Our hotel clients' night staff spend much of each shift carrying small orders to rooms. We need an indoor delivery robot that takes one order to the guest's door, rides the lifts and comes back to charge by itself.

1. 3,000 robots a year, at a middle price for this kind of machine.
2. Carries 10 kg in a closed compartment. A box 220 wide, 260 deep and 250 mm high must go in through an opening that lies between 550 and 1,000 mm above the floor.
3. At most 550 mm across, 1,100 mm tall and 55 kg empty. It turns round in a 700 mm passage.
4. Top speed 1.5 m/s. Runs 8 hours on a charge, at -10 to 50 °C.
5. Fully loaded, it crosses 10 mm sills and 30 mm lift gaps, and climbs lasting slopes of 7 degrees and short ramps of 10. It holds still on them if power fails.
6. It sees people, furniture and downward stairs in time to stop from full speed. A touch anywhere round its foot also stops it, and so does a stop button.
7. Empty, it stays standing when pushed sideways with 100 N at 900 mm height.
8. The compartment stays locked without power, against a 200 N pull. Its door never presses on a hand with more than 40 N.
9. A drink spilled in the opening must not reach the electrics.
10. It uses our installed docks. They touch two flat faces on the robot's centreline, 82 mm (negative) and 108 mm (positive) above the floor. Each face is 8 mm high and at least 25 mm wide. The dock feeds 5 A to a 25.6 V pack.
11. Guests deal with it by touch or voice.

## Design

## What the corridor asks

I budget 47 kg empty, so 57 kg or 559 N loaded. With carpet drag taken as 3% (17 N), the cases on 139 mm tyres are:

- **7 degrees, lasting:** 559 × sin 7° + 17 = 85 N, or 2.95 N m per wheel.
- **10 degrees, short:** 114 N, or 4.0 N m per wheel. Holding still takes 97 N, or 3.4 N m per wheel.
- **10 mm sill:** a 75 mm castor needs 0.93 of its load as push. Both leading castors together need about 108 N.

## Choices that shape the body

| Question | Chosen | Rejected, and why |
|---|---|---|
| Where the driven wheels sit | On the centre line, with four castors round them | At one end, 156 mm off centre: the body would sweep 2 × (250 + 156) = 812 mm, and the passage is 700 |
| How they are held | Sprung | Fixed: with the leading castors on a 10 mm sill the middle rises 5 mm, and the tyres leave the floor |
| How the door moves | Turns about the body's upright axis into the left cheek | Hinged outwards: a leaf of about 285 mm breaks the 550 mm limit. Sliding down: the motor lifts the door's weight each time, and the guides lie under the spill |

The body is round, 500 mm across and 970 mm tall. It travels with the door behind and turns round at the guest's door. The scan slot can then go right across the leading side, away from the door.

## Keeping the tyres loaded

Both wheels trail on one bent 6 mm steel frame, pivoted 142 mm ahead of the axle. Four springs of 1.57 N/mm are compressed 39 mm, for 61 N each. Two act 184 mm from the pivot and two at 100 mm. That gives 61 × 284 / 142 = 122 N per wheel, and with the unit's own weight about 160 N.

At the foot of a 10 degree ramp the wheels must drop 156 × tan 10° / 2 = 14 mm; they have 22. A crest asks the same upwards, where they have 16. The 100 mm pair presses through acetal plungers that top out after about 4 mm of wheel drop, so they add grip without lifting the body further.

Driving forwards adds about a third of the push to the tyres' load. The castors then climb a sill at a friction of 108 / (325 + 37) = 0.30. In reverse that third comes off, so sills are taken forwards. The tyres follow: from rest against the edge they bear 36 mm nearer the pivot, so each carries 160 × 142 / 106 = 214 N. That needs 214 N × 36 mm = 7.7 N m and a friction of 36 / 59.5 = 0.60, so the robot should meet a sill rolling.

## Torque on each axis

| Axis | Needed | Available |
|---|---|---|
| Wheel | 2.95 N m lasting, 4.0 short, 7.7 on a sill | Hub servo: 3 rated, 9 peak |
| Wheel brake | 3.4 N m | 5 N m, applied by springs when power fails |
| Door | Friction only, as its axis is upright | 1.8 × 60/16 = 6.75 N m, limited to 3.4 |
| Lock bolt | 200 × 199.5 / 140 = 285 N | Holds 1,000 N |

The hub servo needs no gearbox and leaves the centre free for the battery. Each tyre stands 56 mm outboard of its clamp. Standing, this twists the frame's arm with 9 N m, about 25 MPa in the 6 mm plate.

## How the door locks, and how hard it presses

The door is screwed to a steel arm under the compartment, on two 6002 bearings 41 mm apart. A thin stay ties its top to a pivot on the same axis. A worm gear motor turns it through a toothed belt, 95 degrees in 2.5 s. The current limit gives 3.4 / 0.1995 = 17 N at the door's skin, and 3.4 / 0.099 = 34 N at the tab that holds the stay, which reaches nearest to the axis. If that limit fails, a friction hub set to 1.0 N m slips at 1.0 × 3.75 / 0.099 = 38 N there; set to 1.6 N m it would let 61 N through. The latch needs power only to open.

The stay is a full disc, 226 mm across. A bar would press with over 40 N within 1.0 × 3.75 / 40 = 0.094 m of the axis, but the disc turns on the spot and pushes nothing aside. The bin's lamp sits behind it, clear of its shadow.

Spills meet a lip and a brush at the sill. What passes drips from a ledge into a gutter, and a tube takes it through every deck to the floor.

## Feeling a touch, seeing an edge

The whole skirt is the bumper. It hangs on an aluminium hoop on four rubber mounts of 3.3 N/mm, and switches open after 1.5 mm: 4 × 3.3 × 1.5 = 20 N, plus the levers.

A 270 degree laser scanner looks out of the slot. A depth camera looks down from the head, and ultrasonic sensors cover both ends. Two drop sensors, 315 mm up and dipped 22 degrees, meet the floor about 750 mm ahead of the castors' swivel axes. At a friction of 0.5 the tyres brake with 139 N, so a stop from 1.5 m/s takes 0.46 m, or about 0.6 m with the delay. With the ballast that the push calls for, up to 65 kg loaded, it takes 65 × 1.5² / (2 × 139) = 0.53 m, or 0.67 m with the delay; a dip of 25 degrees would show only 650 mm.

Down 7 degrees a stop from full speed would take about 1 m with the delay. Ramps are therefore marked on the robot's map, and the controller slows it to 0.5 m/s before it descends them. Even with 65 kg on 10 degrees it then stops in 0.5² × 65 / (2 × (139 − 111)) = 0.29 m plus the delay. Against edges the door side has only short-range floor sensors, so the robot backs at 0.25 m/s at most.

## Weight low, tools where they pay

Plates are steel up to the scanner deck and aluminium above it, for a low centre of mass. At 3,000 a year the skins earn their moulds, while sheet parts need no tools of their own.

| Pieces | Material | Process and what it asks |
|---|---|---|
| Shells, skirt, cap, scanner cover | PC-ABS | Injection moulding: draft, bosses cored to the wall |
| Bin, shield, gutter, side strips | ABS | Injection moulding |
| Door; light ring | PC | Injection moulding |
| Bottom plate, bridges, scanner deck, swing frame, door arm | Steel S235 | Laser, bending, zinc |
| Brackets, rails, battery tray | Steel DC01 | Laser, bending, zinc |
| Battery strap | Steel DC01 | Strip, bent, zinc |
| Upper plates, bumper hoop, door stay | Aluminium 5052 | Laser, anodised |
| Posts, door hub | Aluminium 6061 | Turned |
| Axle clamps; uprights | Aluminium 6061; 6063 | Extruded, sawn, drilled |
| Charging contacts | Brass, nickelled | Laser, bending |

The shells are 4.3 mm thick because their screw seats go 2.6 mm deep.

Wheels, castors, battery, wheel driver, computer, sensors, touch panel, microphones, speakers, door motor and lock are bought.

## Power, stop and cables

The pack holds 25.6 V × 20 Ah = 512 Wh, and the dock refills it in about 4 hours switched off, or 20 / (5 − 33 / 25.6) = 5.4 with computer and panel on. The stop button cuts the drive relays, the door motor and the brakes' supply without help from software; the computers stay on. The trunk cables rise through grommets in both decks, inside the scanner's blind quarter. The head's cables run on behind the bin, and none crosses the door's joint.

## Assembly and service

1. The bottom plate takes the two castor bridges, one with the wheel unit pinned to it.
2. Hoop, springs and scanner deck follow, then the battery from below.
3. The base's wiring is laid while the sides are open; then come skirts, light ring and scanner.
4. The body deck, the door unit and the head are each built on the bench. Shelf, bin and door go on before the head.
5. The shells close the body. Magnetic strips hide their screws.

Wheels come out downwards through the bottom plate. The pack drops out with its tray once the door-side skirt half is off and its plugs are pulled.

## Check against the brief

| Need | Verdict |
|---|---|
| 1 Volume, price | Processes suit 3,000 a year; not costed, so parts and moulds have to be priced before release |
| 2 Compartment | Met: 247 mm wide, 291 deep at the box's width; opening from 612 to about 890 mm. 10 kg at the shelf's free corner gives 98 × 141 / (100 × 6² / 6) = 23 MPa in a 100 mm strip |
| 3 Size, mass, turning | Met: 500 × 970 mm, 47 kg, 500 mm turning circle |
| 4 Speed | Met: 1,240 degrees/s on the tyre is 1.5 m/s |
| 4 Eight hours | Missed in steady driving: 512 Wh / 60 W = 8.5 h, and the 60 W is an estimate. Computer, panel, light ring and scanner rate 44 W, and steady driving on carpet adds 17 × 1.5 = 26 W: that gives 7.3 h at best, and less at -10 °C. A larger pack has to be worked out |
| 4 Temperature | To be tested; the pack's protection board blocks charging below freezing |
| 5 Sills, gaps | Gaps met when crossed straight: a castor sinks 3 mm in 30 mm. Sills to be tested: from rest the tyres need a friction of 0.60 |
| 5 Slopes | To be tested: 7 degrees uses the whole motor rating |
| 5 Holding | Brake torque met; grip on polished ramps to be tested |
| 6 Seeing | To be tested: on the level 150 mm are spare at an edge, or 80 mm with the ballast below. Ramps are descended at 0.5 m/s at most; the grip there is to be tested |
| 6 Touch | Missed square across the sides; elsewhere an estimated 25 N, up to 55 N at the skirt's foot, to be tested. Each side needs a bump switch of its own; where it fits clear of the wheel has to be worked out |
| 6 Stop button | Met: the brakes' 2 × 5 / 0.0695 = 144 N exceed the tyres' grip of 139 N, so it stops in 0.46 m plus the delay |
| 7 Push | Missed: about 80 N |
| 8 Lock | Latch met; the door's screws and moulding to be tested |
| 8 Hand | Not shown: 17 N at the skin and 34 N at the stay's tab, or 38 N there if the current limit fails, but the hub's scatter and the door's momentum come on top. A lower current limit and hub setting have to be worked out, and the peak measured |
| 9 Spill | To be tested |
| 10 Dock | Met: faces 8 mm high with 28 mm flat, negative at 82 mm and positive at 108 |
| 11 Guests | Met: touch panel, microphones, speakers |
| Riding lifts | Open: the panel has Wi-Fi and 4G, but the link to the hotels' lift controls has to be settled with the client |

The push is the main weakness. Pushed along its line of travel, the robot first rocks about 13 degrees on to its skids. With the centre of mass near 270 mm, the weight then has a lever of about 165 mm: 461 × 165 / 900 = 84 N at best. The castors already stand as far out as they can swivel inside the skirt. Growing all round by the 25 mm a side that 550 mm allows, castors and skids included, brings only 461 × 190 / 900 = 97 N. So the base must grow and also carry low ballast, within 55 kg and with stronger hub motors, as 7 degrees uses their whole rating; how much has to be worked out for pushes from every side, for the ramps and for the eight hours.

The moulds of the shells and the cap also shut off at shallow angles, and will wear there: steeper shut-offs or hardened inserts have to be designed before the moulds are cut.

The model that follows lacks the larger, ballasted base with its stronger motors, the larger pack, the bump switches at the sides, the lower limits on the door's force and the mended shut-offs, and must not be released without them.

design.py (build123d, millimetres) builds the pieces and their assembly, and ends with product, the parts list, where each made piece names the folder of its shop programs. Its other words: bodies: what moves as one, the first standing still; joins: how the copies of a body hold; joints: a tree, each at 0 in the pose drawn; after: joints that move first; stops: copies that meet at the end of a range; couples: gears, screws, belts and cables; followers: pushed along until they touch; rolls: how it runs on the floor; springs: their two ends; order: each copy with the way it comes from, and how far; show: about six seconds of the product at work; along: threaded on before the wire is fixed; bends: pressed aside as the other moves; in_place: wound, tied or threaded where it sits; carries: the load of its use; yearly: how many are made in a year; spec: the ratings, loads, sizes and flows of such a product; drives: what moves each axis; tools: tool points with their payload; harnesses: wires and cables with their ends, holds and runs, cut to length; tolerances: datums, sizes and fits that matter, by piece. Part 1 of 4:

FILE: design.py
import functools
import math

from build123d import *

# The door looks to -y; the robot travels toward +y, where its scanner is. Bearings round the body count from the door toward +x.


def mirrored(*spots):
    return [(side * x, *rest) for x, *rest in spots for side in (-1, 1)]


def corners(x, y, about=(0, 0)):
    return [(about[0] + u, about[1] + v) for u, v in mirrored((x, -y), (x, y))]


def both_ends(spots):
    return [(-x, -y) for x, y in spots] + spots


def polar(r, bearing, z=0):
    return Vector(0, -r, z).rotate(Axis.Z, bearing)


def swung(spot, angle):
    return tuple(Vector(*spot).rotate(Axis.Z, angle))[:2]


# Mouldings
SHELL_WALL, WALL, THIN_WALL, RIB, SEAM = 4.3, 3, 2.5, 1.8, 0.6
DRAFT, PIN_DRAFT = 0.7, 0.55  # degrees
LEAN, PIN_LEAN = (math.tan(math.radians(angle)) for angle in (DRAFT, PIN_DRAFT))
BOSS, PILOT = 8.4, 3.3  # for 4.2 thread-forming screws
SMALL_BOSS, SMALL_PILOT = 6, 2.3  # for 2.9 thread-forming screws
M3_CLEAR, M4_CLEAR, M5_CLEAR, M6_CLEAR = 3.4, 4.5, 5.5, 6.6
CLINCH_HOLE, STANDOFF_HOLE, STANDOFF_LONG = 5.4, 4.2, 12  # self-clinching M4 nuts, and M3 nuts and standoffs
JOINT_LINE = 0.7  # depth and half width of the V-grooves across the cheeks and the door
FAR = 400  # reach of cuts that go right through

# Skirt and light ring, as radius and height
SKIRT = [(238, 25), (250, 138), (246.6, 198.5)]
SKIRT_LIP = (238, 199.1)  # a ledge that slides under the light ring
SKIRT_RIBS = (71, 172)
GATE_FLAT, CORED = 0.4, 2  # a flat on a rim for the gate, and what a drill takes from a cored hole
SONAR_D, SONAR_LONG, SONAR_BACK, SONARS = 12, 26, 3, [(241, 58), (246, 141)]  # the faces lie deeper than the skirt can give
SONAR_SEAT = SONAR_D + 0.2  # room for the adhesive
CONTACT_HEIGHTS, CONTACT_LONG, CONTACT_WIDE, CONTACT_T = (82, 108), 32, 8, 1
CONTACT_SLEEVE, CONTACT_WASHER = (5, 3.2, WALL), (7, 3.2, 0.5)  # the contact screws clamp metal only
RING_FOOT, RING_TOP = (246.5, 200), (243, 222)
RING_BORE, RING_LIP, STRIP_R, STRIP_Z = 218, 237.6, 228.5, (205, 216)
RING_SCREW_R, RING_SCREW_BEARING, RING_LEAD = 210, 45, (232, 80)

# Bumper: skirt, hoop and port blocks float as one on four rubber mounts, 13 N/mm in all. From any side but square across,
# 25 N (up to 55 at its foot) open a switch; after 5 the hoop's eyes meet their posts, and the rims of bridges and bottom plate back the skirt.
BUMPER_STROKE, MOUNT, MOUNT_STUD, MOUNT_THREAD, BRIDGE_MOUNTS = 5, (15, 20), 10, 5, mirrored((125, 178))
HOOP_R, HOOP_BORE, HOOP_LOBE, HOOP_NOSE, HOOP_EYE_RIM = 246, 228, 18, (150, 204), 6
HOOP_STANDOFF = (7.1, 4, 6)  # self-clinching M4 standoffs, on which the skirt's lugs seat
SKIRT_SCREW_R, SKIRT_LUG, LUG_EDGE, DRIVER_WAY = 231, (36, 1.8), 7, 9
SKIRT_SCREWS = mirrored(*[swung((0, -SKIRT_SCREW_R), bearing) for bearing in (15, 65)])
SEAM_SCREWS, SEAM_Z, SEAM_LINK = mirrored((SKIRT_SCREW_R, -9)), 42, (11, 30)  # links join the halves' feet
SEAM_FINGERS, FINGER_WIDE, FINGER_LONG = [(1, 185), (-1, 181)], 6, 8  # near the top, each end reaches behind the other half
BUMP_SWITCH, BUMP_SWITCH_HOLES = (27.8, 15.9, 10.3), [(-11.1, 5.15), (11.1, -5.15)]  # size V3
BUMP_SWITCH_R, BUMP_SWITCH_BEARING = 228.6, 27  # set in its slots, its lever on the skirt, to open after 1.5
LEVER, LEVER_HINGE, LEVER_TILT = (50, 0.5, 4.4), (-11.5, 8.2), 6

# Body shells
BODY = [(243, 222.5), (216.3, 520), (214, 920)]  # foot, waist and top: a slender cone that flares toward the skirt
LIP_R = 207  # the shells' rims turn in to this radius
# Each row of a rim: bearing and height on the skin, bearing and height on the lip
FRONT_RIM = [(0, 331, 0, 390), (12, 342, 10, 398), (22.5, 374, 19.5, 422), (32, 425, 28.5, 463), (39, 482, 35.5, 508), (43.8, 545, 40.5, 560),
             (46.5, 612, 43.5, 620), (48, 700, 45.3, 703), (49.2, 780, 46.5, 782), (51, 820, 48.3, 824), (56, 847, 54.3, 854), (64, 862, 63.4, 869),
             (77, 875, 77, 881), (90, 883, 90, 889), (96, 886, 96, 892)]
REAR_RIM = [(0, 741, 0, 747), (12, 744, 11.8, 750), (22, 755, 21.3, 761), (31, 779, 29.8, 783), (39, 815, 37.6, 818), (46, 851, 44.8, 855),
            (54, 877, 53.3, 882), (65, 887, 65, 893), (78, 885, 78, 891), (90, 883, 90, 889), (96, 884, 96, 890)]
FRONT_RIBS, REAR_RIBS = (320,), (345, 420, 490)
GROOVE_WIDE, GROOVE_LONG, GROOVE_Z = 36, 390, 580
GROOVE_DEEP, SEAT_DEEP, SEAT_D, RAIL_X = 2, 2.6, 9, 209.5  # the side groove, the screw seats in it, and the rail behind it
SHELL_HOLE, SHELL_SCREW_Y, SHELL_SCREW_Z = 5, 9, (485, 615, 745)
MAGNET, MAGNET_Z, MAGNET_PEG = (6, 3), (430, 560, 700), 4
STRIP_T, STRIP_PROUD, PAD_RIB, PAD_RIB_AT = 1.5, 1.7, 3.2, 3.8
SLOT_EDGE, SLOT_FLOOR, SLOT_TOP, SLOT_END = 252, 258, 298, -41  # the scan slot on the far side
BLIND_APEX, BLIND_BACK, COVER_LEDGE = 190, 158, 26  # the wall behind the scanner
COVER_SCREWS = mirrored((80, 86), (170, -4))

# Shield
SHIELD_R, SILL = 206.5, 612
SHIELD = [(160, SILL), (160, 455), (122, 370)]  # its edge lies behind the shell
SHIELD_SCREWS = mirrored((110, -169, 385), (146, -139, 470))
SHIELD_RIBS = mirrored((18, 461), (54, 461), (88, 372), (125, 385))
HATCH_FOOT, HATCH_TOP, HATCH_R, HATCH_CORNER, HATCH_T = 396, 460, 77, 12, 2

# Head
HEAD_R, HEAD_FOOT, HEAD_FOOT_SLOPE = 206.5, 732, 12
TOP_Z, TOP_TILT, TOP_EDGE = 932, 11, 8
TOP = Plane.XY.offset(TOP_Z) * Rot(TOP_TILT, 0, 0)
CROWN_AT, CROWN_FLAT, CROWN_RIM = 60, 155, (285, -41)
BEZEL, BEZEL_AT, BEZEL_HIGH, BEZEL_CORNER, BEZEL_BLEND = (212, 143), 82, 9, 10, 8
LEDGE_Z, LEDGE_GAP, LEDGE_BEARING, LEDGE_ARC = 800, 0.8, 73, 28  # the cheeks catch the cap when a guest leans on it
WINDOW, SCREEN_AT = (168, 110), 86
SCREEN, SCREEN_T, SCREEN_BOX, SCREEN_BOX_AT, GASKET_T = (190, 126), 17, (80, 76, 16), 16, 1
SCREEN_CORNER, GASKET_FREE, GASKET_WINDOW = 4, 1.5, (WINDOW[0] + 4, WINDOW[1] + 4, 2)  # a third of the gasket is squeezed
SCREEN_MOUNT = 45  # tapped holes in the back of the screen
SCREEN_FACE = BEZEL_HIGH - WALL - GASKET_T
MIC_AT, MIC_R, SOUND_HOLE = -56, 36, 1.8
GRILLE_AT, GRILLE, GRILLE_PITCH = (146, 54), (21, 46), 7
SPEAKER_AT, SPEAKER_WIDE, SPEAKER_PITCH, SPEAKER_CONE = (146, 58, 923), 52, 42, 45
OPEN_GRILLE, BLIND_HOLE, MESH = 19, 1.2, (43, 1)  # only the holes over the cone go through, to a water-repellent mesh
CAP_SCREWS = mirrored((80, -36), (112, 62))  # clear of the circle that the stay's nuts sweep
AERIAL, AERIALS = (40, 12, 1), mirrored((72, -20))
RECESS = [(215, 931), (192, 929), (173, 882), (196, 849), (215, 846)]  # y and z of the camera recess
RECESS_WIDE, CAMERA_DOWN, CAMERA, CAMERA_SLIT = 154, 18, (110, 22, 20), (104, 13)
CAMERA_SCREW_X, RECESS_SCREWS = 22.5, mirrored((40, 157, 888))
FITTING_Z, FITTING_BEARINGS, FITTING_HOLE = 805, (166, 175.3, 184.7, 194), 16.2  # holes for M16 x 1 panel fittings
FITTING_THREAD, FITTING_DEEP = 15, 26

# Door
DOOR_R, DOOR_TOP, DOOR_BORE, DOOR_SHOULDER, DOOR_FALL = 199.5, 899, 118, 50, 3
OPENING_HALF, OPENING_BLEND, TONGUE_R, DOOR_LINE, DOOR_GAP, REVEAL_FOOT = 46, 4, 125, 845, 3, 880
DOOR_HALF, DOOR_FOOT, DOOR_TRAVEL = 49, 517, 95
ARM_REACH, ARM_WIDE, ARM_T, ARM_Z = 164, 130, 4, 553
ARM_FAN, ARM_WAIST = 25, 122  # outside this radius the arm's edges run radially, square to the lock's bolt
LOCK, LOCK_FOOT, LOCK_SCREWS, LOCK_R = (26, 26, 46), (52, 26, 2), corners(20, 7.5), 140
BOLT, BOLT_STROKE, BOLT_PLAY, LOCK_LEAD = 10, 10, 0.8, 10  # its 1000 N are 700 N on the door's skin
DOOR_SCREWS, DOOR_WELL = mirrored((55, 526), (55, 542)), (12.6, 8.6)  # driven from outside, behind the shield
HUB_D, HUB_SPIGOT, HUB_PLAY, HUB_BORE, HUB_Z, HUB_SCREW_R = 62, 40, 0.04, 28, 507, 25.5
BEARING_BORE, BEARING_D, BEARING_W, AXLE_COLLAR, COLLAR_BORE = 15, 32, 9, 20, 15.2  # seats for bearings 6002
HUB_SEAT, AXLE_SEAT = BEARING_D - 0.02, BEARING_BORE + 0.01  # N7 and m5
FLOATING_SEAT, BEARING_FLOAT = BEARING_D + 0.02, 1  # G7: the upper bearing slides in the hub, and the lower one locates it
BELT_PITCH, BELT_TEETH, BELT_WIDE, MOTOR_TEETH, DOOR_TEETH, PULLEY_WIDE = 5, 80, 9, 16, 60, 12  # HTD 5M
BELT_LAND, BELT_BACK, BELT_CENTRES = 0.57, 1.1, 98.72
DOOR_MOTOR_SCREWS = corners(15, 24, (BELT_CENTRES, -11))
GEARBOX_HIGH, DOOR_MOTOR_TAIL, SET_SCREW_Z, SWITCH_LONG, SWITCH_GAP = 33, 104, 17, 30, 1
AXLE_SHORT = 1  # so that the screws clamp the inner rings
TAB, TAB_ROOT, STAY_Z, STAY_SCREWS = (36, 2.6, 20), (-119, 897.45), 898.7, mirrored((10, -106))  # the stay from the door's top to its axis
PIVOT_D, PIVOT_LONG, PIVOT_PLAY = 8, 9, 0.4
PIVOT_WASHER = (12, 4.3, 1)  # washer ISO 7093 under the sleeve, which keeps the stay on it
STAY_R = 113  # a full disc, which turns on the spot and so presses on no hand
ARM_LINE = ARM_REACH + ARM_T / 2
BUFFER_D, BUFFER_HIGH, BUFFER_STUD = 20, 20, 18
BUFFER_AT = Vector(ARM_WIDE / 2, -ARM_REACH) + Vector(ARM_REACH, ARM_WIDE / 2).normalized() * BUFFER_D / 2  # in the path of the arm's corner
DOOR_BUFFERS = [(BUFFER_AT.X, BUFFER_AT.Y), swung((-BUFFER_AT.X, BUFFER_AT.Y), -DOOR_TRAVEL)]
SWITCH_X = ARM_WIDE / 2 - 10  # the arm's edge covers a switch only in the last 3 degrees
DOOR_SWITCHES = [(SWITCH_X, -ARM_LINE), swung((-SWITCH_X, -ARM_LINE), -DOOR_TRAVEL)]

# Bin
BIN_HALF, BIN_BACK, BIN_R, BIN_FLOOR, BIN_TOP, BIN_FLARE = 123.5, 141, 186, 575, 892, -88
BIN_SCREWS, BIN_RIBS, BIN_GATE, WASHER_T = corners(100, 100), (-75, -25, 25, 75), (0, -14), 0.8
# A lip and a brush close the door's slot; what seeps through drips into a gutter, which drains to the floor
BIN_LIP, BIN_LIP_ARC = DOOR_R - WALL - 2, 82
BRUSH_Z, BRUSH_WIDE, BRUSH_BACK, BRUSH_PILE, BRUSH_HIGH, BRUSH_ARC = 605.5, 7, 1, 4, 12.5, 100
DRIP_R, DRIP_Z = 196.5, 509  # a ledge inside the shield
GUTTER_R, GUTTER_WIDE, GUTTER_WALL, GUTTER_HALF, GUTTER_DEEP, GUTTER_FALL = 192.5, 17, 2, 50, 15, 2
GUTTER_BOSS, GUTTER_SCREWS = 8, [swung((0, -177), bearing) for bearing in (-42, 0, 42)]
DRIP_WAY = (187, 106)  # radius and arc to which shelf and drive plate are cut back over the gutter
DRAIN_AT, DRAIN, DRAIN_FOOT, DRAIN_HOLE, SPIGOT = swung((0, -GUTTER_R), GUTTER_HALF), (10, 8), 24, 11, (5, 14)

# Frame: the underside of each plate, and its thickness
PLATE_T, BRIDGE_Z, DECK_Z, BODY_DECK_Z, DRIVE_PLATE_Z, TOP_PLATE_Z = 4, 96, 215, 304, 501, 907
HEAVY_T, BOTTOM_Z, SHELF_Z = 6, 28, 563  # steel up to the scanner deck and aluminium above it keep the centre of mass low
BOTTOM_R, BRIDGE_R, DECK_R, DRIVE_PLATE_R, SHELF_R = 230, 240, 224, 195, 192
BRIDGE_HALF, BRIDGE_LEG, BRIDGE_FOOT, BRIDGE_NOSE = 162, (80, 154), 30, (148, 160)
FOOT_END, LEG_RELIEF = 128, 4  # beyond its foot the leg runs straight down, for the swing frame's pin
FOOT_SCREWS = mirrored((182, 90), (182, 118))
PORT_NOTCH = (132, 207)  # width and y of the room for the port block and the skirt's screws
TOP_PLATE = [(-124, -55), (124, -55), (164, -22), (164, 12), (122, 24), (122, 140), (98, 170), (-98, 170), (-122, 140), (-122, 24)]
CABLE_NOTCH = (144, 146)  # width and inner edge of the cable way behind the bin
BRIDGE_TOP, DECK_TOP, BODY_DECK_TOP, DRIVE_PLATE_TOP, TOP_PLATE_TOP = (z + PLATE_T for z in (BRIDGE_Z, DECK_Z, BODY_DECK_Z, DRIVE_PLATE_Z, TOP_PLATE_Z))
BOTTOM_TOP, SHELF_TOP = BOTTOM_Z + HEAVY_T, SHELF_Z + HEAVY_T
HOOP_Z = BRIDGE_TOP + MOUNT[1]
HOOP_TOP = HOOP_Z + PLATE_T
SKIRT_SEAT_Z = HOOP_TOP - HOOP_STANDOFF[2]
GUTTER_FLOOR = Plane.XY.offset(DRIVE_PLATE_Z - GUTTER_DEEP) * Rot(0, GUTTER_FALL, 0)
DRAIN_TOP = round(DRIVE_PLATE_Z - GUTTER_DEEP - DRAIN_AT[0] * math.tan(math.radians(GUTTER_FALL))) - 1
POST_D, POST_THREAD, POST_DRILLED, EDGE_BREAK = 14, 19, 23, 0.5
BRIDGE_POSTS = [(0, 192), *mirrored((135, 108))]
BOTH_BRIDGE_POSTS, BOTH_FOOT_SCREWS, BUMPER_MOUNTS = (both_ends(spots) for spots in (BRIDGE_POSTS, FOOT_SCREWS, BRIDGE_MOUNTS))
BODY_POSTS = mirrored((130, -135), (122, 20), (38, 104))
SHELF_POSTS = [*mirrored((135, 100)), (160, -45)]
PROFILE, PROFILE_BORE, PROFILE_THREAD = 20, 4.2, 16  # slot 6 profile
PROFILE_SLOT = [(3.1, 10), (3.1, 8.2), (5.5, 8.2), (5.5, 6.7), (2.7, 3.9)]
LOWER_UPRIGHTS = mirrored((135, -90), (95, 85))
UPPER_UPRIGHTS = [*mirrored((85, 159)), (150, -5)]
LEG_STUD = 30  # half of it stands out of each upper upright and leads the head onto the shelf
GROMMETS, GROMMET_HOLE = [*mirrored((95, -45)), (0, 108)], 30
DECK_WINDOWS = [((-22, 0), (100, 124, 15)), ((0, -136), (200, 64, 15))]  # they lighten the scanner deck between its posts

# Running gear
TYRE_D, TYRE_WIDE, RIM_D, STATOR, TRACK = 139, 45, 116, (98, 28), 380
AXLE_Z = TYRE_D / 2
SHAFT_D, SHAFT_FLAT, SHAFT_END = 17, 7, 118
BRAKE, BRAKE_COVER = (84, 20), (92, 15)  # a spring-applied brake in the inner cover of each hub
WHEEL_WAY = (52, TYRE_D + 6, 9)  # outside it the rim of the bottom plate keeps the skirt off the wheel
CLAMP, CLAMP_X, CLAMP_GAP, CLAMP_PLAY = (30, 46, 25.5), 134, 0.5, 0.4
CLAMP_SCREWS = corners(8, 12.5, (CLAMP_X, 0))  # M4, tightened to 2 N m and close to the shaft, since they draw the arm over its flat
# Both wheels trail on one swing frame, so the whole track resists rolling. They carry 325 N, and a third of their push or drag
# adds to that or comes off it. Two of the four springs press through plungers that top out when the wheels have dropped 4,
# so a push on the head finds the body firm again after a nod of under 2 degrees.
SWING_Y, SWING_Z, SWING_DROP, SWING_RISE = 142, 48, 8.8, 6.45  # degrees: 22 down and 16 up at the wheels
CARRIER_Z = AXLE_Z + SHAFT_FLAT
CARRIER_TOP = CARRIER_Z + HEAVY_T
SWING_ARM, SWING_TAIL, SWING_BAR, SWING_EAR, SWING_BEND, SWING_PLAY = (116, 150), -68, (53, 100), (70, 154), 8, 0.5
SWING_PIN, PIN_THREAD, PIN_HEAD, PIN_HOLE = (10, 10), (8, 13), (16, 7), 8.2  # shoulder screw ISO 7379
BUSH_D, BUSH_FLANGE, BUSH_PLAY, EAR_EDGE = 12, (18, 1), 0.08, 12
EAR_X = BRIDGE_HALF - SWING_PLAY - BUSH_FLANGE[1]
SPRING_X, SPRING_Y, STOP, REBOUND_HIGH, STOP_STUD = 133, 42, (25, 20), 10, 10
SPRINGS, HELPERS, REBOUND_STOPS = (mirrored((SPRING_X, y)) for y in (-SPRING_Y, SPRING_Y, SWING_TAIL))
SEAT_RIM, SEAT_NECK, SEAT_FLANGE, SEAT_LONG, SEAT_HOLE, SEAT_SOCKET = 35, 25.8, 5.5, 16, 10, POST_D + 0.1
SPRING_D, SPRING_WIRE, SPRING_COILS, SPRING_FREE = 32, 2.8, 16, 166  # 1.57 N/mm, 61 N each
SPRING_FITTED = DECK_Z - SEAT_FLANGE - CARRIER_TOP
PLUNGER_D, PLUNGER_LONG, PLUNGER_RIM, PLUNGER_NOSE, PLUNGER_PLAY, PLUNGER_DROP, PLUNGER_RISE = 25, 90, 34, (23, 2.5), 0.3, 2.5, 13
KEEPER = (18, 6.4, 1.6)  # washer ISO 7093 under the helper's post
KEEPER_Z = DECK_Z - (BODY_DECK_Z - DECK_TOP)
PLUNGER_BORE = (KEEPER[0] + 1, KEEPER_Z + PLUNGER_DROP - CARRIER_TOP)
CASTOR_X, CASTOR_Y, CASTOR_D, CASTOR_WIDE, CASTOR_TRAIL, CASTOR_PITCH = 76, 156, 75, 42, 15, 46  # as far out as they can swivel inside the skirt
CASTORS, CASTOR_WEB, CASTOR_SWING, CASTOR_PLATE = corners(CASTOR_X, CASTOR_Y), 15, 120, (60, 2)
CASTOR_SCREWS = [spot for at in CASTORS for spot in corners(CASTOR_PITCH / 2, CASTOR_PITCH / 2, at)]
SKID, SKID_R = (20, 8), 219  # they clear a ramp of 12 degrees, and catch the robot if it is tipped 13
SKIDS = both_ends([swung((0, -SKID_R), bearing) for bearing in (-53, 0, 53)])

# Electrics
SHEET_T, BRACKET_T = 1.5, 2
BATTERY, PAD, PAD_T, PAD_CORNER, PAD_SQUEEZE, STRAP_WIDE = (144, 116, 160), (130, 40), 10, 5, 3.3, 40
BATTERY_Y, BATTERY_Z = -14, BOTTOM_Z
BATTERY_TOP = BATTERY_Z + BATTERY[2]
STRAP_SCREWS, TRAY_SCREWS, TRAY_TONGUES, TRAY_SIDE = corners(86, 11), corners(88, 38), (200, 100), 132
BATTERY_WAY = [(150, 127), (199, 44)]  # the pack drops through the bottom plate with its tray and strap
PORT_Y, PORT_WIDE, PORT_LOW, PORT_TOP, PORT_FOOT, PORT_RIB = -232, 76, 46, 156, 28, 11
PORT_SCREWS, CONTACT_SCREW_X, CONTACT_HIGH = mirrored((22, -212)), 25, 14  # the contacts lie 3 inside the skirt's belly
PORT_DRAFT = 0.2  # what the foot has lost of its wall at the screws
BOARD_T, BOARD_CORNER, POWER_BOARD, POWER_BOARD_HOLES, BAY_Y = 1.6, 3, (120, 88), (54, 38), 126
CONTROL_BOARD, CONTROL_BOARD_HOLES, CONTROL_BOARD_Y = (140, 90), [*corners(65, 40), (0, -40), (0, 40)], 34
# Nets of the plugs, from pin 1 on
TRUNK = ["+24V", "+12V", "KEY", "ESTOP", "DRIVE_ON", "GND", "GND", "PRECHARGE_ON", "DOCK", "RELEASE", "DRIVE_SENSE"]
HEAD_PINS = ["+12V", "GND", "+12V", "ESTOP", "KEY", "GND", "RELEASE", "GND", "+12V", "LAMP"]
DOOR_MOTOR_PINS = ["MOTOR_1", "MOTOR_2", "+3V3", "GND", "HALL_A", "HALL_B"]
CAN_BUS, SONAR_BUS, USB = ["CANH", "CANL", "GND"], ["+5V", "RS485_A", "RS485_B", "GND"], ["VBUS", "D-", "D+", "GND"]
SENSOR_PINS = {end: [*SONAR_BUS, "SENSOR_FEED", "GND", f"{end}_FLOOR", f"{end}_BUMP", "GND"] for end in ("FRONT", "REAR")}
BRAKE_PINS = ["BRAKE", "GND"]
DOOR_PINS = ["SENSOR_FEED", "GND", "SHUT", "SENSOR_FEED", "GND", "OPEN", "LOCK_FEED", "LOCK"]
FLOOR_PINS, DROP_PINS = ({side: ["SENSOR_FEED", "GND", f"{side.upper()}_{what}"] for side in ("left", "right")} for what in ("FLOOR", "DROP"))
TIE_MOUNT, LUG_Y, LUG_T = (19, 4.5), PORT_Y + WALL + CONTACT_WASHER[2] + 2.4, 0.8  # the charge leads' lugs lie between two nuts
RING_PINS, RING_PLUG, WHEEL_TIE = ["+12V", "RING"], (170, -84), (92, 96)
DRIVER = (96, 84, 30)
COMPUTER, COMPUTER_Y, COMPUTER_EARS = (150, 100, 42), -130, (83, 32)
SCANNER_Y, SCANNER_Z, SCANNER_WIDE, SCANNER_SCREWS, SCANNER_FEET = 195, 231, 60, mirrored((18, 0)), mirrored((44, -7))
# Two drop sensors see the floor 750 ahead of the castors; a stop from 1.5 m/s takes 600. The robot backs at 0.25 m/s at most,
# and stops within 35: whichever way it meets an edge then, one of the three floor sensors on the door side leads the castors by more.
FLOOR_SENSORS, SWITCH_HOLE = [(20, -216), (20, 216), *mirrored((146, -165))], 8.3
DROP_SENSOR, DROP_AT, DROP_DIP, DROP_TOE, DROP_NOSE = (12, 45), (82, 151, 315), 22, 14, 20
DROP_BRACKET, DROP_SCREWS, DROP_WINDOW = (42, 24, 32), [(-14, s * 14.5) for s in (-1, 1)], (48, 14)
FAN, FAN_PITCH, FAN_AT = (60, 60, 15), 50, (-150, 92)  # changes the air of the computer's bay through the scan slot
FAN_SCREWS, VENT_R, VENT_SLOT, VENT_PITCH = corners(FAN_PITCH / 2, FAN_PITCH / 2, FAN_AT)[::3], 29, 6, 10
LAMP, LAMP_Y = (120, 12, 5), 120  # behind the stay's disc
EDGE_GUARD, EDGE_GUARD_WALL = (126, 8), 1.5
RAIL_WIDE, RAIL_TOP, RAIL_FOOT_X = 32, 757, 185
RAIL_SCREWS = corners(RAIL_FOOT_X, SHELL_SCREW_Y)
SCREEN_CLAMP_X, SCREEN_CLAMP_SPAN, SCREEN_CLAMP_FOOT, SCREEN_CLAMP_EYE, SCREEN_CLAMP_WIDE = 60, 138, 17, 11, 14

# Bent sheet: one face of each piece in section; the metal lies to its left
EAR_TIP = SWING_Z - EAR_EDGE - CARRIER_Z
SWING_PATH = [(HEAVY_T - EAR_X, EAR_TIP), (HEAVY_T - EAR_X, 0), (EAR_X - HEAVY_T, 0), (EAR_X - HEAVY_T, EAR_TIP)]
ARM_PATH = [(-HUB_D / 2 - 2, 0), (ARM_REACH, 0), (ARM_REACH, DOOR_FOOT - ARM_Z)]
RAIL_PATH = [(RAIL_FOOT_X - 10, BODY_DECK_TOP), (RAIL_X, BODY_DECK_TOP), (RAIL_X, RAIL_TOP)]
ANGLE_PATH = [(RAIL_X - BRACKET_T, SHELL_SCREW_Z[0] - 9), (RAIL_X - BRACKET_T, DRIVE_PLATE_Z), (RAIL_FOOT_X - 10, DRIVE_PLATE_Z)]
TRAY_HALF, TRAY_HIGH = BATTERY[1] / 2 + 2 * BRACKET_T, 20
TRAY_PATH = [(-TRAY_HALF, TRAY_HIGH), (-TRAY_HALF, 0), (TRAY_HALF, 0), (TRAY_HALF, TRAY_HIGH)]
DROP_HOLE_Z = DROP_AT[2] + DROP_NOSE * math.sin(math.radians(DROP_DIP)) - BODY_DECK_TOP
DROP_HOLE = Vector(DROP_HOLE_Z * math.tan(math.radians(DROP_DIP)), 0, DROP_HOLE_Z)
DROP_LOOK = Vector(1, 0, 0).rotate(Axis.Y, DROP_DIP)
DROP_PATH = [(-DROP_BRACKET[1], 0), (0, 0), swung((0, DROP_BRACKET[2]), -DROP_DIP)]


def hat(half, high, foot):
    return [(-half - foot, 0), (-half, 0), (-half, high), (half, high), (half, 0), (half + foot, 0)]


BRIDGE_PATH = hat(BRIDGE_HALF, BRIDGE_Z - BOTTOM_TOP, BRIDGE_FOOT)
STRAP_PATH = hat(BATTERY[0] / 2 + 0.5, BATTERY[2] + PAD_T - PAD_SQUEEZE, 23)  # squeezes its pad
SCANNER_BRACKET_PATH = hat(31, SCANNER_Z - DECK_TOP - SHEET_T, 21)
CONTACT_PATH = hat(CONTACT_LONG / 2 - CONTACT_T, CONTACT_HIGH, 16)
CLAMP_RISE = swung((SCREEN_CLAMP_SPAN / 2, 0), TOP_TILT)
SCREEN_CLAMP_PATH = [(-CLAMP_RISE[0] - SCREEN_CLAMP_FOOT, -CLAMP_RISE[1]), (-CLAMP_RISE[0], -CLAMP_RISE[1]), CLAMP_RISE, (CLAMP_RISE[0] + SCREEN_CLAMP_FOOT, CLAMP_RISE[1])]
SCREEN_CLAMP_AT = (TOP * Pos(0, SCREEN_AT, SCREEN_FACE - SCREEN_T - SHEET_T)).position
SCREEN_SCREWS = mirrored(*[(SCREEN_CLAMP_X, SCREEN_CLAMP_AT.Y + s * (CLAMP_RISE[0] + SCREEN_CLAMP_EYE), SCREEN_CLAMP_AT.Z + s * CLAMP_RISE[1]) for s in (-1, 1)])
SPEAKER_SCREWS = mirrored(*[(x, y, SPEAKER_AT[2]) for x, y in corners(SPEAKER_PITCH / 2, SPEAKER_PITCH / 2, SPEAKER_AT)])

# The camera looks down and ahead, square to the upper facet of its recess
FACET = (Vector(0, *RECESS[2]) - Vector(0, *RECESS[1])).normalized()
CAMERA_LOOK = FACET.rotate(Axis.X, 90)
CAMERA_FACE = Vector(0, *RECESS[1]) + FACET * CAMERA_DOWN - CAMERA_LOOK * WALL
CAMERA_BACK = CAMERA_FACE - CAMERA_LOOK * CAMERA[2]
CAMERA_KNEE = CAMERA_BACK + FACET * ((RECESS_SCREWS[0][1] - CAMERA_BACK.Y) / FACET.Y)
CAMERA_BRACKET_PATH = [(CAMERA_KNEE.Y, RECESS_SCREWS[0][2] - 8), tuple(CAMERA_KNEE)[1:], tuple(CAMERA_BACK - FACET * 9)[1:]]

UP, DOWN = (Align.CENTER, Align.CENTER, Align.MIN), (Align.CENTER, Align.CENTER, Align.MAX)
BACK = (Align.CENTER, Align.MIN, Align.MIN)
PX, NX, PY, NY, PZ, NZ = (1, 0, 0), (-1, 0, 0), (0, 1, 0), (0, -1, 0), (0, 0, 1), (0, 0, -1)
BOTH = [Rot(0, 0, 0), Rot(0, 0, 180)]  # front and rear, or right and left


# Features that many pieces share

def facing(at, way):
    return Location(Plane(at, z_dir=way))


def at_height(spots, z, way=PZ):
    return [facing((x, y, z), way) for x, y in spots]


def holes(places, d, deep=2 * FAR):
    with Locations(*places):
        Cylinder(d / 2, 2 * deep, mode=Mode.SUBTRACT)


def turned(outline, arc=360):
    """A solid of revolution from radius and height; an arc lies evenly about -y."""
    with BuildPart() as solid:
        with BuildSketch(Plane.XZ.rotated((0, 0, -90 - arc / 2))):
            with BuildLine():
                Polyline(*outline, close=True)
            make_face()
        revolve(axis=Axis.Z, revolution_arc=arc)
    return solid.part


def tube(d, bore, long):
    with BuildPart() as solid:
        Cylinder(d / 2, long, align=UP)
        holes([(0, 0)], bore)
    return solid.part


def bosses(places, d, long, within):
    """Drafted bosses that grow from their end faces into the wall."""
    with BuildPart() as solid:
        with Locations(*places):
            Cone(d / 2, d / 2 + long * LEAN, long, align=UP)
        add(within, mode=Mode.INTERSECT)
    return solid.part


def screw_bosses(places, d, pilot, body, wall=WALL):
    """Bosses inside a moulding, cored down to its wall."""
    add(bosses(places, d, 40, body(wall / 2)))
    for place in places:
        deep = min((root - place.position).length for root, _ in body(wall).find_intersection_points(Axis(place))) - 0.3
        with Locations(place):
            Cone(pilot / 2 + 0.05, pilot / 2 + 0.05 - deep * PIN_LEAN, deep, align=UP, mode=Mode.SUBTRACT)


def beside(path, by):
    """The polyline that runs on the left of a path."""
    spots = [Vector(*p) for p in path]
    left = [(b - a).normalized().rotate(Axis.Z, 90) for a, b in zip(spots, spots[1:])]
    return [tuple(p + (m + n) * (by / (1 + m.dot(n))))[:2] for p, m, n in zip(spots, left[:1] + left, left + left[-1:])]


def bent(path, t, wide, radius=None):
    """Sheet bent along a path in x and z; the inside radius is one thickness unless given."""
    other, radius = beside(path, t), radius or t
    with BuildPart() as sheet:
        with BuildSketch(Plane.XZ) as section:
            Polygon(*path, *other[::-1], align=None)
            for a, b, c, across in zip(path, path[1:], path[2:], other[1:]):
                turns_left = (Vector(b) - Vector(a)).cross(Vector(c) - Vector(b)).Z > 0
                for corner, r in zip((b, across), (radius + t, radius) if turns_left else (radius, radius + t)):
                    fillet(section.vertices().sort_by_distance((*corner, 0))[0], r)
        extrude(amount=wide / 2, both=True)
    return sheet.part


def ring_rib(r, z, arc=150):
    return turned([(r - WALL / 2, z - 1), (r - WALL / 2, z + 1), (r - WALL - 6, z + 0.6), (r - WALL - 6, z - 0.6)], arc)


def joint_line(r, z):
    add(turned([(r - JOINT_LINE, z), (r + JOINT_LINE, z - 2 * JOINT_LINE), (r + JOINT_LINE, z + 2 * JOINT_LINE)], 200), mode=Mode.SUBTRACT)


# The skin

@functools.cache
def skirt_curve():
    return Edge.make_three_point_arc(*SKIRT)


@functools.cache
def body_curve(inset=0):
    foot, waist, top = (Vector(r - inset, z) for r, z in BODY)
    return Wire([Edge.make_line(top, waist), Edge.make_tangent_arc(waist, waist - top, foot)])


def radius_at(curve, z):
    return next(point.X for edge in curve.edges() for point in edge.find_intersection_points(Axis((0, z, 0), PX)))


@functools.cache
def skirt_body(inset):
    rows = [(r - inset, z) for r, z in SKIRT]
    lip, top = SKIRT_LIP
    shoulder = (rows[2][0] + 0.1 * inset, rows[2][1] - inset)
    with BuildPart() as body:
        with BuildSketch(Plane.YZ):
            with BuildLine():
                ThreePointArc(rows[0], rows[1], shoulder)
                Polyline(shoulder, (lip, top - inset), (0, top - inset), (0, rows[0][1]), rows[0])
            make_face()
        revolve(axis=Axis.Z)
    return body.part


def make_skirt_half():
    with BuildPart() as lugs:
        for (x, y), top in [*((at, SKIRT_SEAT_Z) for at in SKIRT_SCREWS[1::2]), (SEAM_SCREWS[1], SEAM_Z)]:
            with BuildSketch(Plane.XZ.offset(-y - LUG_EDGE)):
                with Locations((x - LUG_EDGE, top - 1.5 * LUG_EDGE * PIN_LEAN)):
                    Rectangle(*SKIRT_LUG, align=(Align.MIN, Align.MAX))
            extrude(amount=100, taper=-PIN_DRAFT)
        add(skirt_body(WALL - 1), mode=Mode.INTERSECT)
        holes(SKIRT_SCREWS + SEAM_SCREWS, SHELL_HOLE)
        mirror(about=Plane.YZ)
    with BuildPart() as fingers:
        for side, z in SEAM_FINGERS:
            edge = radius_at(skirt_curve(), z) - WALL - SEAM
            for x, y in ((edge - FINGER_WIDE / 2, FINGER_LONG), (edge, -SEAM / 2)):
                with BuildSketch(Plane.XZ.offset(-y)):
                    with Locations((side * x, z)):
                        Rectangle(FINGER_WIDE, RIB)
                extrude(amount=100, taper=-PIN_DRAFT)
        add(skirt_body(WALL - 1), mode=Mode.INTERSECT)
    with BuildPart() as skirt:
        add(skirt_body(0))
        add(skirt_body(WALL), mode=Mode.SUBTRACT)
        holes([Pos(0, 0, SKIRT_LIP[1]) * Rot(0, 0, 90)], 2 * SKIRT_LIP[0], 2 * WALL)
        split(bisect_by=Plane.XZ.offset(SEAM / 2))
        add([lugs.part, fingers.part])
        for z in SKIRT_RIBS:
            add(ring_rib(radius_at(skirt_curve(), z), z))
        with BuildSketch(Plane.XZ):
            with Locations(*[(0, z) for _, z in SONARS]):
                Circle(SONAR_D / 2 + 0.75)
            with Locations(*[(0, z) for z in CONTACT_HEIGHTS]):  # air inlets in the rear half
                RectangleRounded(CONTACT_LONG + 3, CONTACT_WIDE + 2, 2)
        extrude(amount=FAR, mode=Mode.SUBTRACT)
    return skirt.part


def make_light_ring_half():
    (r0, z0), (r1, z1) = RING_FOOT, RING_TOP
    screws = [tuple(polar(RING_SCREW_R, s * RING_SCREW_BEARING))[:2] for s in (-1, 1)]
    slim = (DECK_TOP - z0 - 2) * LEAN
    with BuildPart() as ring:
        add(turned([(r0, z0), (r1, z1), (RING_LIP + 0.1, z1), (RING_LIP - 0.3, z1 + 4), (RING_LIP - RIB, z1 + 4), (RING_LIP - RIB - 0.1, z1),
                    (RING_BORE, z1), (RING_BORE, DECK_TOP), (STRIP_R - THIN_WALL, DECK_TOP), (STRIP_R - THIN_WALL + slim, z0 + 2),
                    (STRIP_R - slim, z0 + 2), (STRIP_R, DECK_TOP), (r1 - THIN_WALL, DECK_TOP), (r0 - WALL, z0)]))
        split(bisect_by=Plane.XZ.offset(SEAM / 2))
        with BuildSketch(Plane.XY.offset(DECK_TOP)):
            with PolarLocations(RING_SCREW_R + 3, 2, -90 - RING_SCREW_BEARING, 4 * RING_SCREW_BEARING):
                RectangleRounded(22, 18, 4)
        extrude(amount=z1 - DECK_TOP)
        holes(screws, M4_CLEAR + 1)
        holes([polar(*RING_LEAD)], 6)
        split(bisect_by=Plane.XZ.offset(r0 - GATE_FLAT), keep=Keep.BOTTOM)
    return ring.part


@functools.cache
def body_ring(inset, bore=0):
    rows = [(r - inset, z) for r, z in BODY]
    with BuildPart() as ring:
        with BuildSketch(Plane.YZ):
            with BuildLine():
                add(body_curve(inset))
                Polyline(rows[-1], (bore, rows[-1][1]), (bore, rows[0][1]), rows[0])
            make_face()
        revolve(axis=Axis.Z)
    return ring.part


def rim_face(rim, inset):
    """The bevel that runs from the skin in to the lip, all along a shell's upper edge."""
    rows = [(-a, z, -b, w) for a, z, b, w in rim[:0:-1]] + rim
    outer = [polar(radius_at(body_curve(), z), a, z) for a, z, _, _ in rows]
    inner = [polar(LIP_R, b, w) for _, _, b, w in rows]
    steps, rails = [0], ([], [])
    for k, (p, q) in enumerate(zip(outer, inner)):
        along = outer[min(k + 1, len(rows) - 1)] - outer[max(k - 1, 0)]
        under = (q - p).cross(along).normalized() * inset
        rails[0].append(p - (q - p) * 0.4 + under)
        rails[1].append(q + (q - p) * 0.6 + under)
        steps.append(steps[-1] + (outer[min(k + 1, len(rows) - 1)] - p).length)
    return Face.make_surface_from_curves(*[Edge.make_spline(rail, parameters=steps[:-1]) for rail in rails])


def side_slot(grow, taper=0):
    """The outline of the strip over the seam on the +x side."""
    with BuildPart() as slot:
        with BuildSketch(Plane.YZ.offset(RAIL_X)):
            with Locations((0, GROOVE_Z)):
                SlotOverall(GROOVE_LONG + 2 * grow, GROOVE_WIDE + 2 * grow, rotation=90)
        extrude(amount=100, taper=taper)
    return slot.part


def shell_body(rim, inset):
    with BuildPart() as half:
        add(body_ring(inset, LIP_R - inset / 4))
        split(bisect_by=Plane.XZ.offset((SEAM - inset) / 2))
    return min(half.part.solid().split(rim_face(rim, inset), Keep.ALL), key=lambda s: s.bounding_box().min.Z)


def shell_seats():
    return [(round(radius_at(body_curve(), z) - SEAT_DEEP, 1), -SHELL_SCREW_Y, z) for z in SHELL_SCREW_Z]


def shell(rim, ribs):
    with BuildPart() as groove:
        add(side_slot(0))
        add(body_ring(GROOVE_DEEP), mode=Mode.SUBTRACT)
        with Locations(*[facing(at, PX) for at in shell_seats()]):
            Cylinder(SEAT_D / 2, 10, align=UP)
        mirror(about=Plane.YZ)
    with BuildPart() as pads:  # a rib above and below each screw bears on the rail
        with BuildSketch(Plane.XZ.offset(SHELL_SCREW_Y + 40)):
            with Locations(*[(RAIL_X - 36 * LEAN, z + s * PAD_RIB_AT) for z in SHELL_SCREW_Z for s in (-1, 1)]):
                Rectangle(12, PAD_RIB, align=(Align.MIN, Align.CENTER))
        extrude(amount=-50, taper=DRAFT)
        add(body_ring(SHELL_WALL - 1), mode=Mode.INTERSECT)
        split(bisect_by=Plane.XZ.offset(SEAM / 2))
        mirror(about=Plane.YZ)
    with BuildPart() as half:
        add(shell_body(rim, 0))
        add(shell_body(rim, SHELL_WALL), mode=Mode.SUBTRACT)
        add(pads.part)
        add(groove.part, mode=Mode.SUBTRACT)
        for z in ribs:
            add(ring_rib(radius_at(body_curve(), z) + WALL - SHELL_WALL, z, 130))
        holes([facing(at, PX) for at in shell_seats()], SHELL_HOLE)
        holes([facing((0, 0, z), PX) for z in MAGNET_Z], MAGNET[0] + 2)
    return half.part


def slot_ends():
    """The ends of the scan slot reach into the front shell."""
    with BuildPart() as ends:
        with BuildSketch(Plane.YZ) as notch:
            Polygon((SLOT_END, SLOT_EDGE + 2.2), (0, SLOT_EDGE), (0, SLOT_TOP), (SLOT_END, SLOT_TOP - 2.2), align=None)
            fillet(notch.vertices().group_by(Axis.X)[0], 8)
        extrude(amount=FAR, both=True)
    return ends.part


def make_front_shell():
    seats = [facing(at, NY) for at in SHIELD_SCREWS]
    root, tip, top = radius_at(body_curve(), LEDGE_Z) - SHELL_WALL / 2 - 1, DOOR_R + DOOR_GAP, LEDGE_Z - LEDGE_GAP
    with BuildPart() as front:
        add(shell(FRONT_RIM, FRONT_RIBS))
        with Locations(Rot(0, 0, LEDGE_BEARING), Rot(0, 0, -LEDGE_BEARING)):
            add(turned([(root, top), (tip, top), (tip, top - 2), (root, top - 2.8)], LEDGE_ARC))
        joint_line(radius_at(body_curve(), SILL), SILL)
        add(slot_ends(), mode=Mode.SUBTRACT)
        screw_bosses(seats, BOSS, PILOT, body_ring, SHELL_WALL)
    return front.part


def make_rear_shell():
    with BuildPart() as rear:
        add(shell(REAR_RIM, REAR_RIBS))
        split(bisect_by=Plane.XY.offset(SLOT_TOP))
    return rear.part


def strip_body(inset):
    with BuildPart() as body:
        add(side_slot(-0.4 - inset, 1))
        add(body_ring(inset - STRIP_PROUD), mode=Mode.INTERSECT)
    return body.part


def make_side_strip():
    with BuildPart() as strip:
        add(strip_body(0))
        add([strip_body(STRIP_T), body_ring(GROOVE_DEEP)], mode=Mode.SUBTRACT)
        add(bosses([facing((RAIL_X + MAGNET[1], 0, z), PX) for z in MAGNET_Z], MAGNET_PEG, 16, strip_body(STRIP_T / 2)))
    return strip.part


def curved_patch(outline, r0, r1):
    """What an outline in x and z cuts from the door side of a round wall."""
    with BuildPart() as patch:
        extrude(outline, amount=FAR, dir=NY)
        add(tube(2 * r1, 2 * r0, TOP_Z), mode=Mode.INTERSECT)
    return patch.part


def hatch_outline(grow):
    with BuildSketch(Plane.XZ) as outline:
        with Locations((0, HATCH_FOOT + HATCH_R)):
            Circle(HATCH_R + grow)
        with Locations((0, HATCH_TOP + grow)):
            Rectangle(FAR, FAR, align=(Align.CENTER, Align.MIN), mode=Mode.SUBTRACT)
        fillet(outline.vertices().group_by(Axis.Y)[-1], HATCH_CORNER + grow)
    return outline.sketch


def make_shield():
    seats = [facing(at, NY) for at in SHIELD_SCREWS]
    with BuildSketch(Plane.XZ) as outline:
        Polygon(*SHIELD[::-1], *[(-x, z) for x, z in SHIELD], align=None)
        fillet(outline.vertices(), 5)
    with BuildPart() as shield:
        add(curved_patch(outline.sketch, SHIELD_R - WALL, SHIELD_R))
        add(turned([(SHIELD_R - 1, SILL), (DOOR_R + 1.8, SILL - 0.3), (DOOR_R + 1.8, SILL - 2), (SHIELD_R - 1, SILL - 3)], 2 * OPENING_HALF))  # sill
        add(turned([(SHIELD_R - 1, DRIP_Z + 2.2), (DRIP_R, DRIP_Z + 1.3), (DRIP_R, DRIP_Z + 0.2), (SHIELD_R - 1, DRIP_Z)], 2 * GUTTER_HALF))  # drip ledge
        for x, foot in SHIELD_RIBS:
            with BuildSketch(Plane.XZ.offset(math.sqrt((SHIELD_R - WALL / 2) ** 2 - x ** 2))):
                with Locations((x, foot)):
                    Rectangle(RIB, SILL - 1.5 - foot, align=(Align.CENTER, Align.MIN))
            extrude(amount=-3, taper=2)
        add(curved_patch(hatch_outline(WALL), SHIELD_R - 2 * THIN_WALL, SHIELD_R - 1))
        add(curved_patch(hatch_outline(0), SHIELD_R - THIN_WALL, SHIELD_R + 1), mode=Mode.SUBTRACT)
        extrude(hatch_outline(-9), amount=FAR, dir=NY, mode=Mode.SUBTRACT)
        add(bosses([seat * Pos(0, 0, -WALL) for seat in seats], BOSS + 6, 25, tube(2 * SHIELD_R - WALL, 1, TOP_Z)))
        with Locations(*seats):  # cups for the shell's bosses
            Cone(BOSS / 2 + 0.4, BOSS / 2 + 1, 30, align=UP, mode=Mode.SUBTRACT)
        holes(seats, M4_CLEAR, 10)
    return shield.part


def make_shield_hatch():
    with BuildPart() as hatch:
        add(curved_patch(hatch_outline(-1.2), SHIELD_R - THIN_WALL, SHIELD_R - THIN_WALL + HATCH_T))
    return hatch.part


@functools.cache
def door_body(inset):
    """The drum in which the door lies, and which it sweeps."""
    fall = math.tan(math.radians(DOOR_FALL))
    r, peak = DOOR_R - inset, DOOR_TOP + DOOR_BORE * fall - inset
    with BuildPart() as drum:
        with BuildSketch(Plane.YZ) as section:
            Polygon((0, DOOR_FOOT), (r, DOOR_FOOT), (r, peak - r * fall), (0, peak), align=None)
            fillet(section.vertices().group_by(Axis.X)[-1].sort_by(Axis.Y)[-1], DOOR_SHOULDER - inset)
        revolve(axis=Axis.Z)
    return drum.part


def door_sector():
    return turned([(DOOR_BORE, 0), (FAR, 0), (FAR, 3 * FAR), (DOOR_BORE, 3 * FAR)], 2 * DOOR_HALF)


def door_moulding():
    seats = [facing((x, -ARM_REACH - ARM_T, z), NY) for x, z in DOOR_SCREWS]
    with BuildPart() as door:
        add(door_body(0))
        add(door_body(WALL), mode=Mode.SUBTRACT)
        add(door_sector(), mode=Mode.INTERSECT)
        joint_line(DOOR_R, DOOR_LINE)
        add(bosses(seats, DOOR_WELL[0], 40, door_body(WALL / 2)))
        with Locations(*[seat * Pos(0, 0, WALL) for seat in seats]):
            Cone(DOOR_WELL[1] / 2, DOOR_WELL[1] / 2 + 40 * LEAN, 40, align=UP, mode=Mode.SUBTRACT)
        holes(seats, SHELL_HOLE, 10)
        with BuildSketch(Plane.XZ.offset(-TAB_ROOT[0])):  # tab for the stay
            with Locations((0, TAB_ROOT[1])):
                Rectangle(*TAB[:2])
        extrude(amount=-TAB[2], taper=PIN_DRAFT)
    return door.part


def make_door():
    with BuildPart() as door:
        add(door_moulding())
        holes(at_height(STAY_SCREWS, STAY_Z), M3_CLEAR, 5)
    return door.part


def head_radius(z):
    return HEAD_R - (z - HEAD_FOOT) * LEAN


def head_cone(inset):
    low, high = HEAD_FOOT - 60, TOP_Z + 60
    return turned([(0, low), (head_radius(low) - inset, low), (head_radius(high) - inset, high), (0, high)]).rotate(Axis.Z, 180)

@functools.cache
def head_body(inset):
    with BuildPart() as crown:
        with BuildSketch(Plane.XZ.rotated((0, 0, -90))):
            with BuildLine():
                rim = (CROWN_RIM[0], CROWN_RIM[1] - inset)
                TangentArc((CROWN_FLAT, -inset), rim, tangent=(1, 0))
                Polyline(rim, (FAR, -FAR), (0, -FAR), (0, -inset), (CROWN_FLAT, -inset))
            make_face()
        revolve(axis=Axis.Z)
    with BuildPart() as bezel:
        with BuildSketch(Plane.XY.offset(BEZEL_HIGH - inset)):
            RectangleRounded(BEZEL[0] - inset, BEZEL[1] - inset, BEZEL_CORNER - inset / 2)
        with BuildSketch(Plane.XY.offset(BEZEL_HIGH - inset - 24)):
            RectangleRounded(BEZEL[0] - inset + 36, BEZEL[1] - inset + 36, BEZEL_CORNER - inset / 2 + 18)
        loft(ruled=True)
        fillet(bezel.edges().group_by(Axis.Z)[-1], 5 - inset)
    with BuildPart() as head:
        add(head_cone(inset))
        add(TOP * Pos(0, CROWN_AT) * crown.part, mode=Mode.INTERSECT)
        side = head.faces().filter_by(GeomType.CONE).sort_by(SortBy.AREA)[-1]
        fillet([e for e in side.edges() if e.bounding_box().min.Z > HEAD_FOOT], TOP_EDGE - inset)
        add(TOP * Pos(0, BEZEL_AT) * bezel.part)
        deck = next(face for face in head.faces().filter_by(GeomType.PLANE) if face.inner_wires())
        fillet(deck.inner_wires()[0].edges(), BEZEL_BLEND + inset)
    return head.part


def head_foot():
    return Plane((0, HEAD_R, HEAD_FOOT), z_dir=Vector(PZ).rotate(Axis.X, -HEAD_FOOT_SLOPE))


def door_opening(grow=0, lean=2 * LEAN):
    """It widens downward, for the mould's draft."""
    edge, apex = polar(head_radius(TOP_Z), OPENING_HALF), grow / math.sin(math.radians(OPENING_HALF))
    with BuildPart() as opening:
        with BuildSketch(Plane.XY.offset(TOP_Z)) as plan:
            Polygon((0, apex), (-2 * edge.X, 2 * edge.Y + apex), (2 * edge.X, 2 * edge.Y + apex), align=None)
            Circle(TONGUE_R - grow, mode=Mode.SUBTRACT)
            fillet(plan.vertices().group_by(Axis.Y)[-1], 15 + grow)
        extrude(amount=TOP_Z - HEAD_FOOT, dir=(0, lean, -1))
    return opening.part


def door_reveal():
    """The edge of the opening turns down toward the door."""
    with BuildPart() as reveal:
        add(door_opening(WALL + 0.5, -2 * LEAN))
        split(bisect_by=Plane.XY.offset(REVEAL_FOOT))
        add(door_body(-DOOR_GAP), mode=Mode.SUBTRACT)
        add(head_body(WALL - 1), mode=Mode.INTERSECT)
    return reveal.part


def ledge_step():
    """The level stretch of the cap's foot, over the ledges in the cheeks."""
    with BuildPart() as step:
        with BuildSketch(Plane.YZ):
            Polygon((-FAR, HEAD_FOOT), (30, HEAD_FOOT), (0, LEDGE_Z), (-FAR, LEDGE_Z), align=None)
        extrude(amount=FAR, both=True)
    return step.part


def camera_pocket(grow):
    (y0, z1), z0 = RECESS[0], RECESS[-1][1]
    with BuildPart() as pocket:
        with BuildSketch(Plane.XZ.offset(-y0 + 2)) as mouth:
            with Locations((0, (z0 + z1) / 2)):
                Rectangle(RECESS_WIDE + 2 * grow + 4, z1 - z0 + 2 * grow + 6)
            fillet(mouth.vertices().group_by(Axis.Y)[0], 30 + grow)
            fillet(mouth.vertices().group_by(Axis.Y)[-1], 14 + grow)
        extrude(amount=50, taper=4)
        with BuildSketch(Plane.YZ):
            Polygon(*beside(RECESS, -grow), align=None)
        extrude(amount=FAR, both=True, mode=Mode.INTERSECT)
    return pocket.part


def fitting_place(bearing):
    out = polar(1, bearing, LEAN)
    return Location(Plane(polar(head_radius(FITTING_Z), bearing, FITTING_Z), x_dir=polar(1, bearing + 90), z_dir=out))


def sound_holes():
    grid = [(i * GRILLE_PITCH * math.sqrt(0.75), (j + i % 2 / 2) * GRILLE_PITCH) for i in range(-3, 4) for j in range(-7, 7)]
    field = [(GRILLE_AT[0] + u, GRILLE_AT[1] + v) for u, v in grid if math.hypot((u + v / 8) / GRILLE[0], v / GRILLE[1]) < 1]
    through = [p for p in field if math.dist(p, SPEAKER_AT[:2]) < OPEN_GRILLE]
    blind = [max((spot for spot, _ in head_body(0).find_intersection_points(Axis((*p, 0), PZ))), key=lambda spot: spot.Z) for p in field if p not in through]
    microphones = [(TOP * Pos(0, MIC_AT) * Pos(p)).position for p in [Vector(), *(polar(MIC_R, 60 * k) for k in range(6))]]
    holes([(x, y, TOP_Z) for x, y in mirrored(*through)] + microphones, SOUND_HOLE, 30)
    holes(mirrored(*blind), SOUND_HOLE, BLIND_HOLE)


def speaker_collars():
    """Each speaker seals on a collar, which makes the cap its baffle."""
    with BuildPart() as collars:
        with Locations(*[(x, y, z + 1) for x, y, z in mirrored(SPEAKER_AT)]):
            Cone(SPEAKER_CONE / 2 + 1.5, SPEAKER_CONE / 2 + 1.5 + 40 * LEAN, 40, align=UP)
            Cone(SPEAKER_CONE / 2, SPEAKER_CONE / 2 - 40 * LEAN, 40, align=UP, mode=Mode.SUBTRACT)
        add(head_body(WALL - 1), mode=Mode.INTERSECT)
    return collars.part


def cap_moulding():
    small = [Pos(x, y, z + SHEET_T) for x, y, z in SCREEN_SCREWS] + [Pos(x, y, z + 1) for x, y, z in SPEAKER_SCREWS]
    large = at_height(CAP_SCREWS, TOP_PLATE_TOP)
    with BuildPart() as cap:
        add(head_body(0))
        add(door_opening(), mode=Mode.SUBTRACT)
        fillet(cap.edges(Select.NEW).filter_by_position(Axis.Z, HEAD_FOOT + 5, TOP_Z), OPENING_BLEND)  # the skin rolls over into the opening
        add(head_body(WALL) - door_reveal(), mode=Mode.SUBTRACT)
        split(bisect_by=head_foot())
        split(bisect_by=Plane.XY.offset(HEAD_FOOT + 1))  # a land for the gate
        add(ledge_step(), mode=Mode.SUBTRACT)
        add(speaker_collars())
        add(camera_pocket(0), mode=Mode.SUBTRACT)
        with BuildSketch(Plane(TOP * Pos(0, SCREEN_AT - 2))):
            RectangleRounded(*WINDOW, 2)
        extrude(amount=2 * BEZEL_HIGH, dir=PZ, mode=Mode.SUBTRACT)
        screw_bosses(small, SMALL_BOSS, SMALL_PILOT, head_body)
        screw_bosses(large, BOSS, PILOT, head_body)
        sound_holes()
    return cap.part


def make_top_cap():
    with BuildPart() as cap:
        add(cap_moulding())
        holes([fitting_place(b) for b in FITTING_BEARINGS], FITTING_HOLE, 10)
    return cap.part


def make_camera_recess():
    seats = [facing(at, PY) for at in RECESS_SCREWS]
    with BuildPart() as flange:
        with BuildSketch(Plane.XZ):
            with Locations((0, (RECESS[0][1] + RECESS[-1][1]) / 2)):
                RectangleRounded(RECESS_WIDE + 20, RECESS[0][1] - RECESS[-1][1] + 20, 20)
        extrude(amount=-FAR)
        add(head_cone(WALL + 2), mode=Mode.SUBTRACT)
        split(bisect_by=Plane.XZ.offset(-BIN_BACK), keep=Keep.BOTTOM)
    with BuildPart() as recess:
        add([flange.part, camera_pocket(THIN_WALL)])
        add(head_cone(WALL), mode=Mode.INTERSECT)
        with Locations(*seats):
            Cone(SMALL_BOSS / 2, SMALL_BOSS / 2 + 22 * LEAN, 22, align=UP)
        add(camera_pocket(0), mode=Mode.SUBTRACT)
        holes(seats, SMALL_PILOT, 15.5)
        with BuildSketch(Plane.XZ):
            with Locations((0, CAMERA_FACE.Z - 1)):
                SlotOverall(*CAMERA_SLIT)
        extrude(amount=-FAR, mode=Mode.SUBTRACT)
    return recess.part


def blind_line(behind):
    """The edge of the scanner's blind quarter, from +x to -x."""
    knee = BLIND_APEX - BLIND_BACK
    return beside([(FAR, BLIND_APEX - FAR), (knee, BLIND_BACK), (-knee, BLIND_BACK), (-FAR, BLIND_APEX - FAR)], behind)


def cover_body(inset):
    (r0, z0), r1 = BODY[0], radius_at(body_curve(), SLOT_EDGE)
    return turned([(0, z0), (r0 - inset, z0), (r1 - inset, SLOT_EDGE - 0.6 * inset), (r1 - 10 - 0.3 * inset, SLOT_FLOOR - inset), (0, SLOT_FLOOR - inset)])
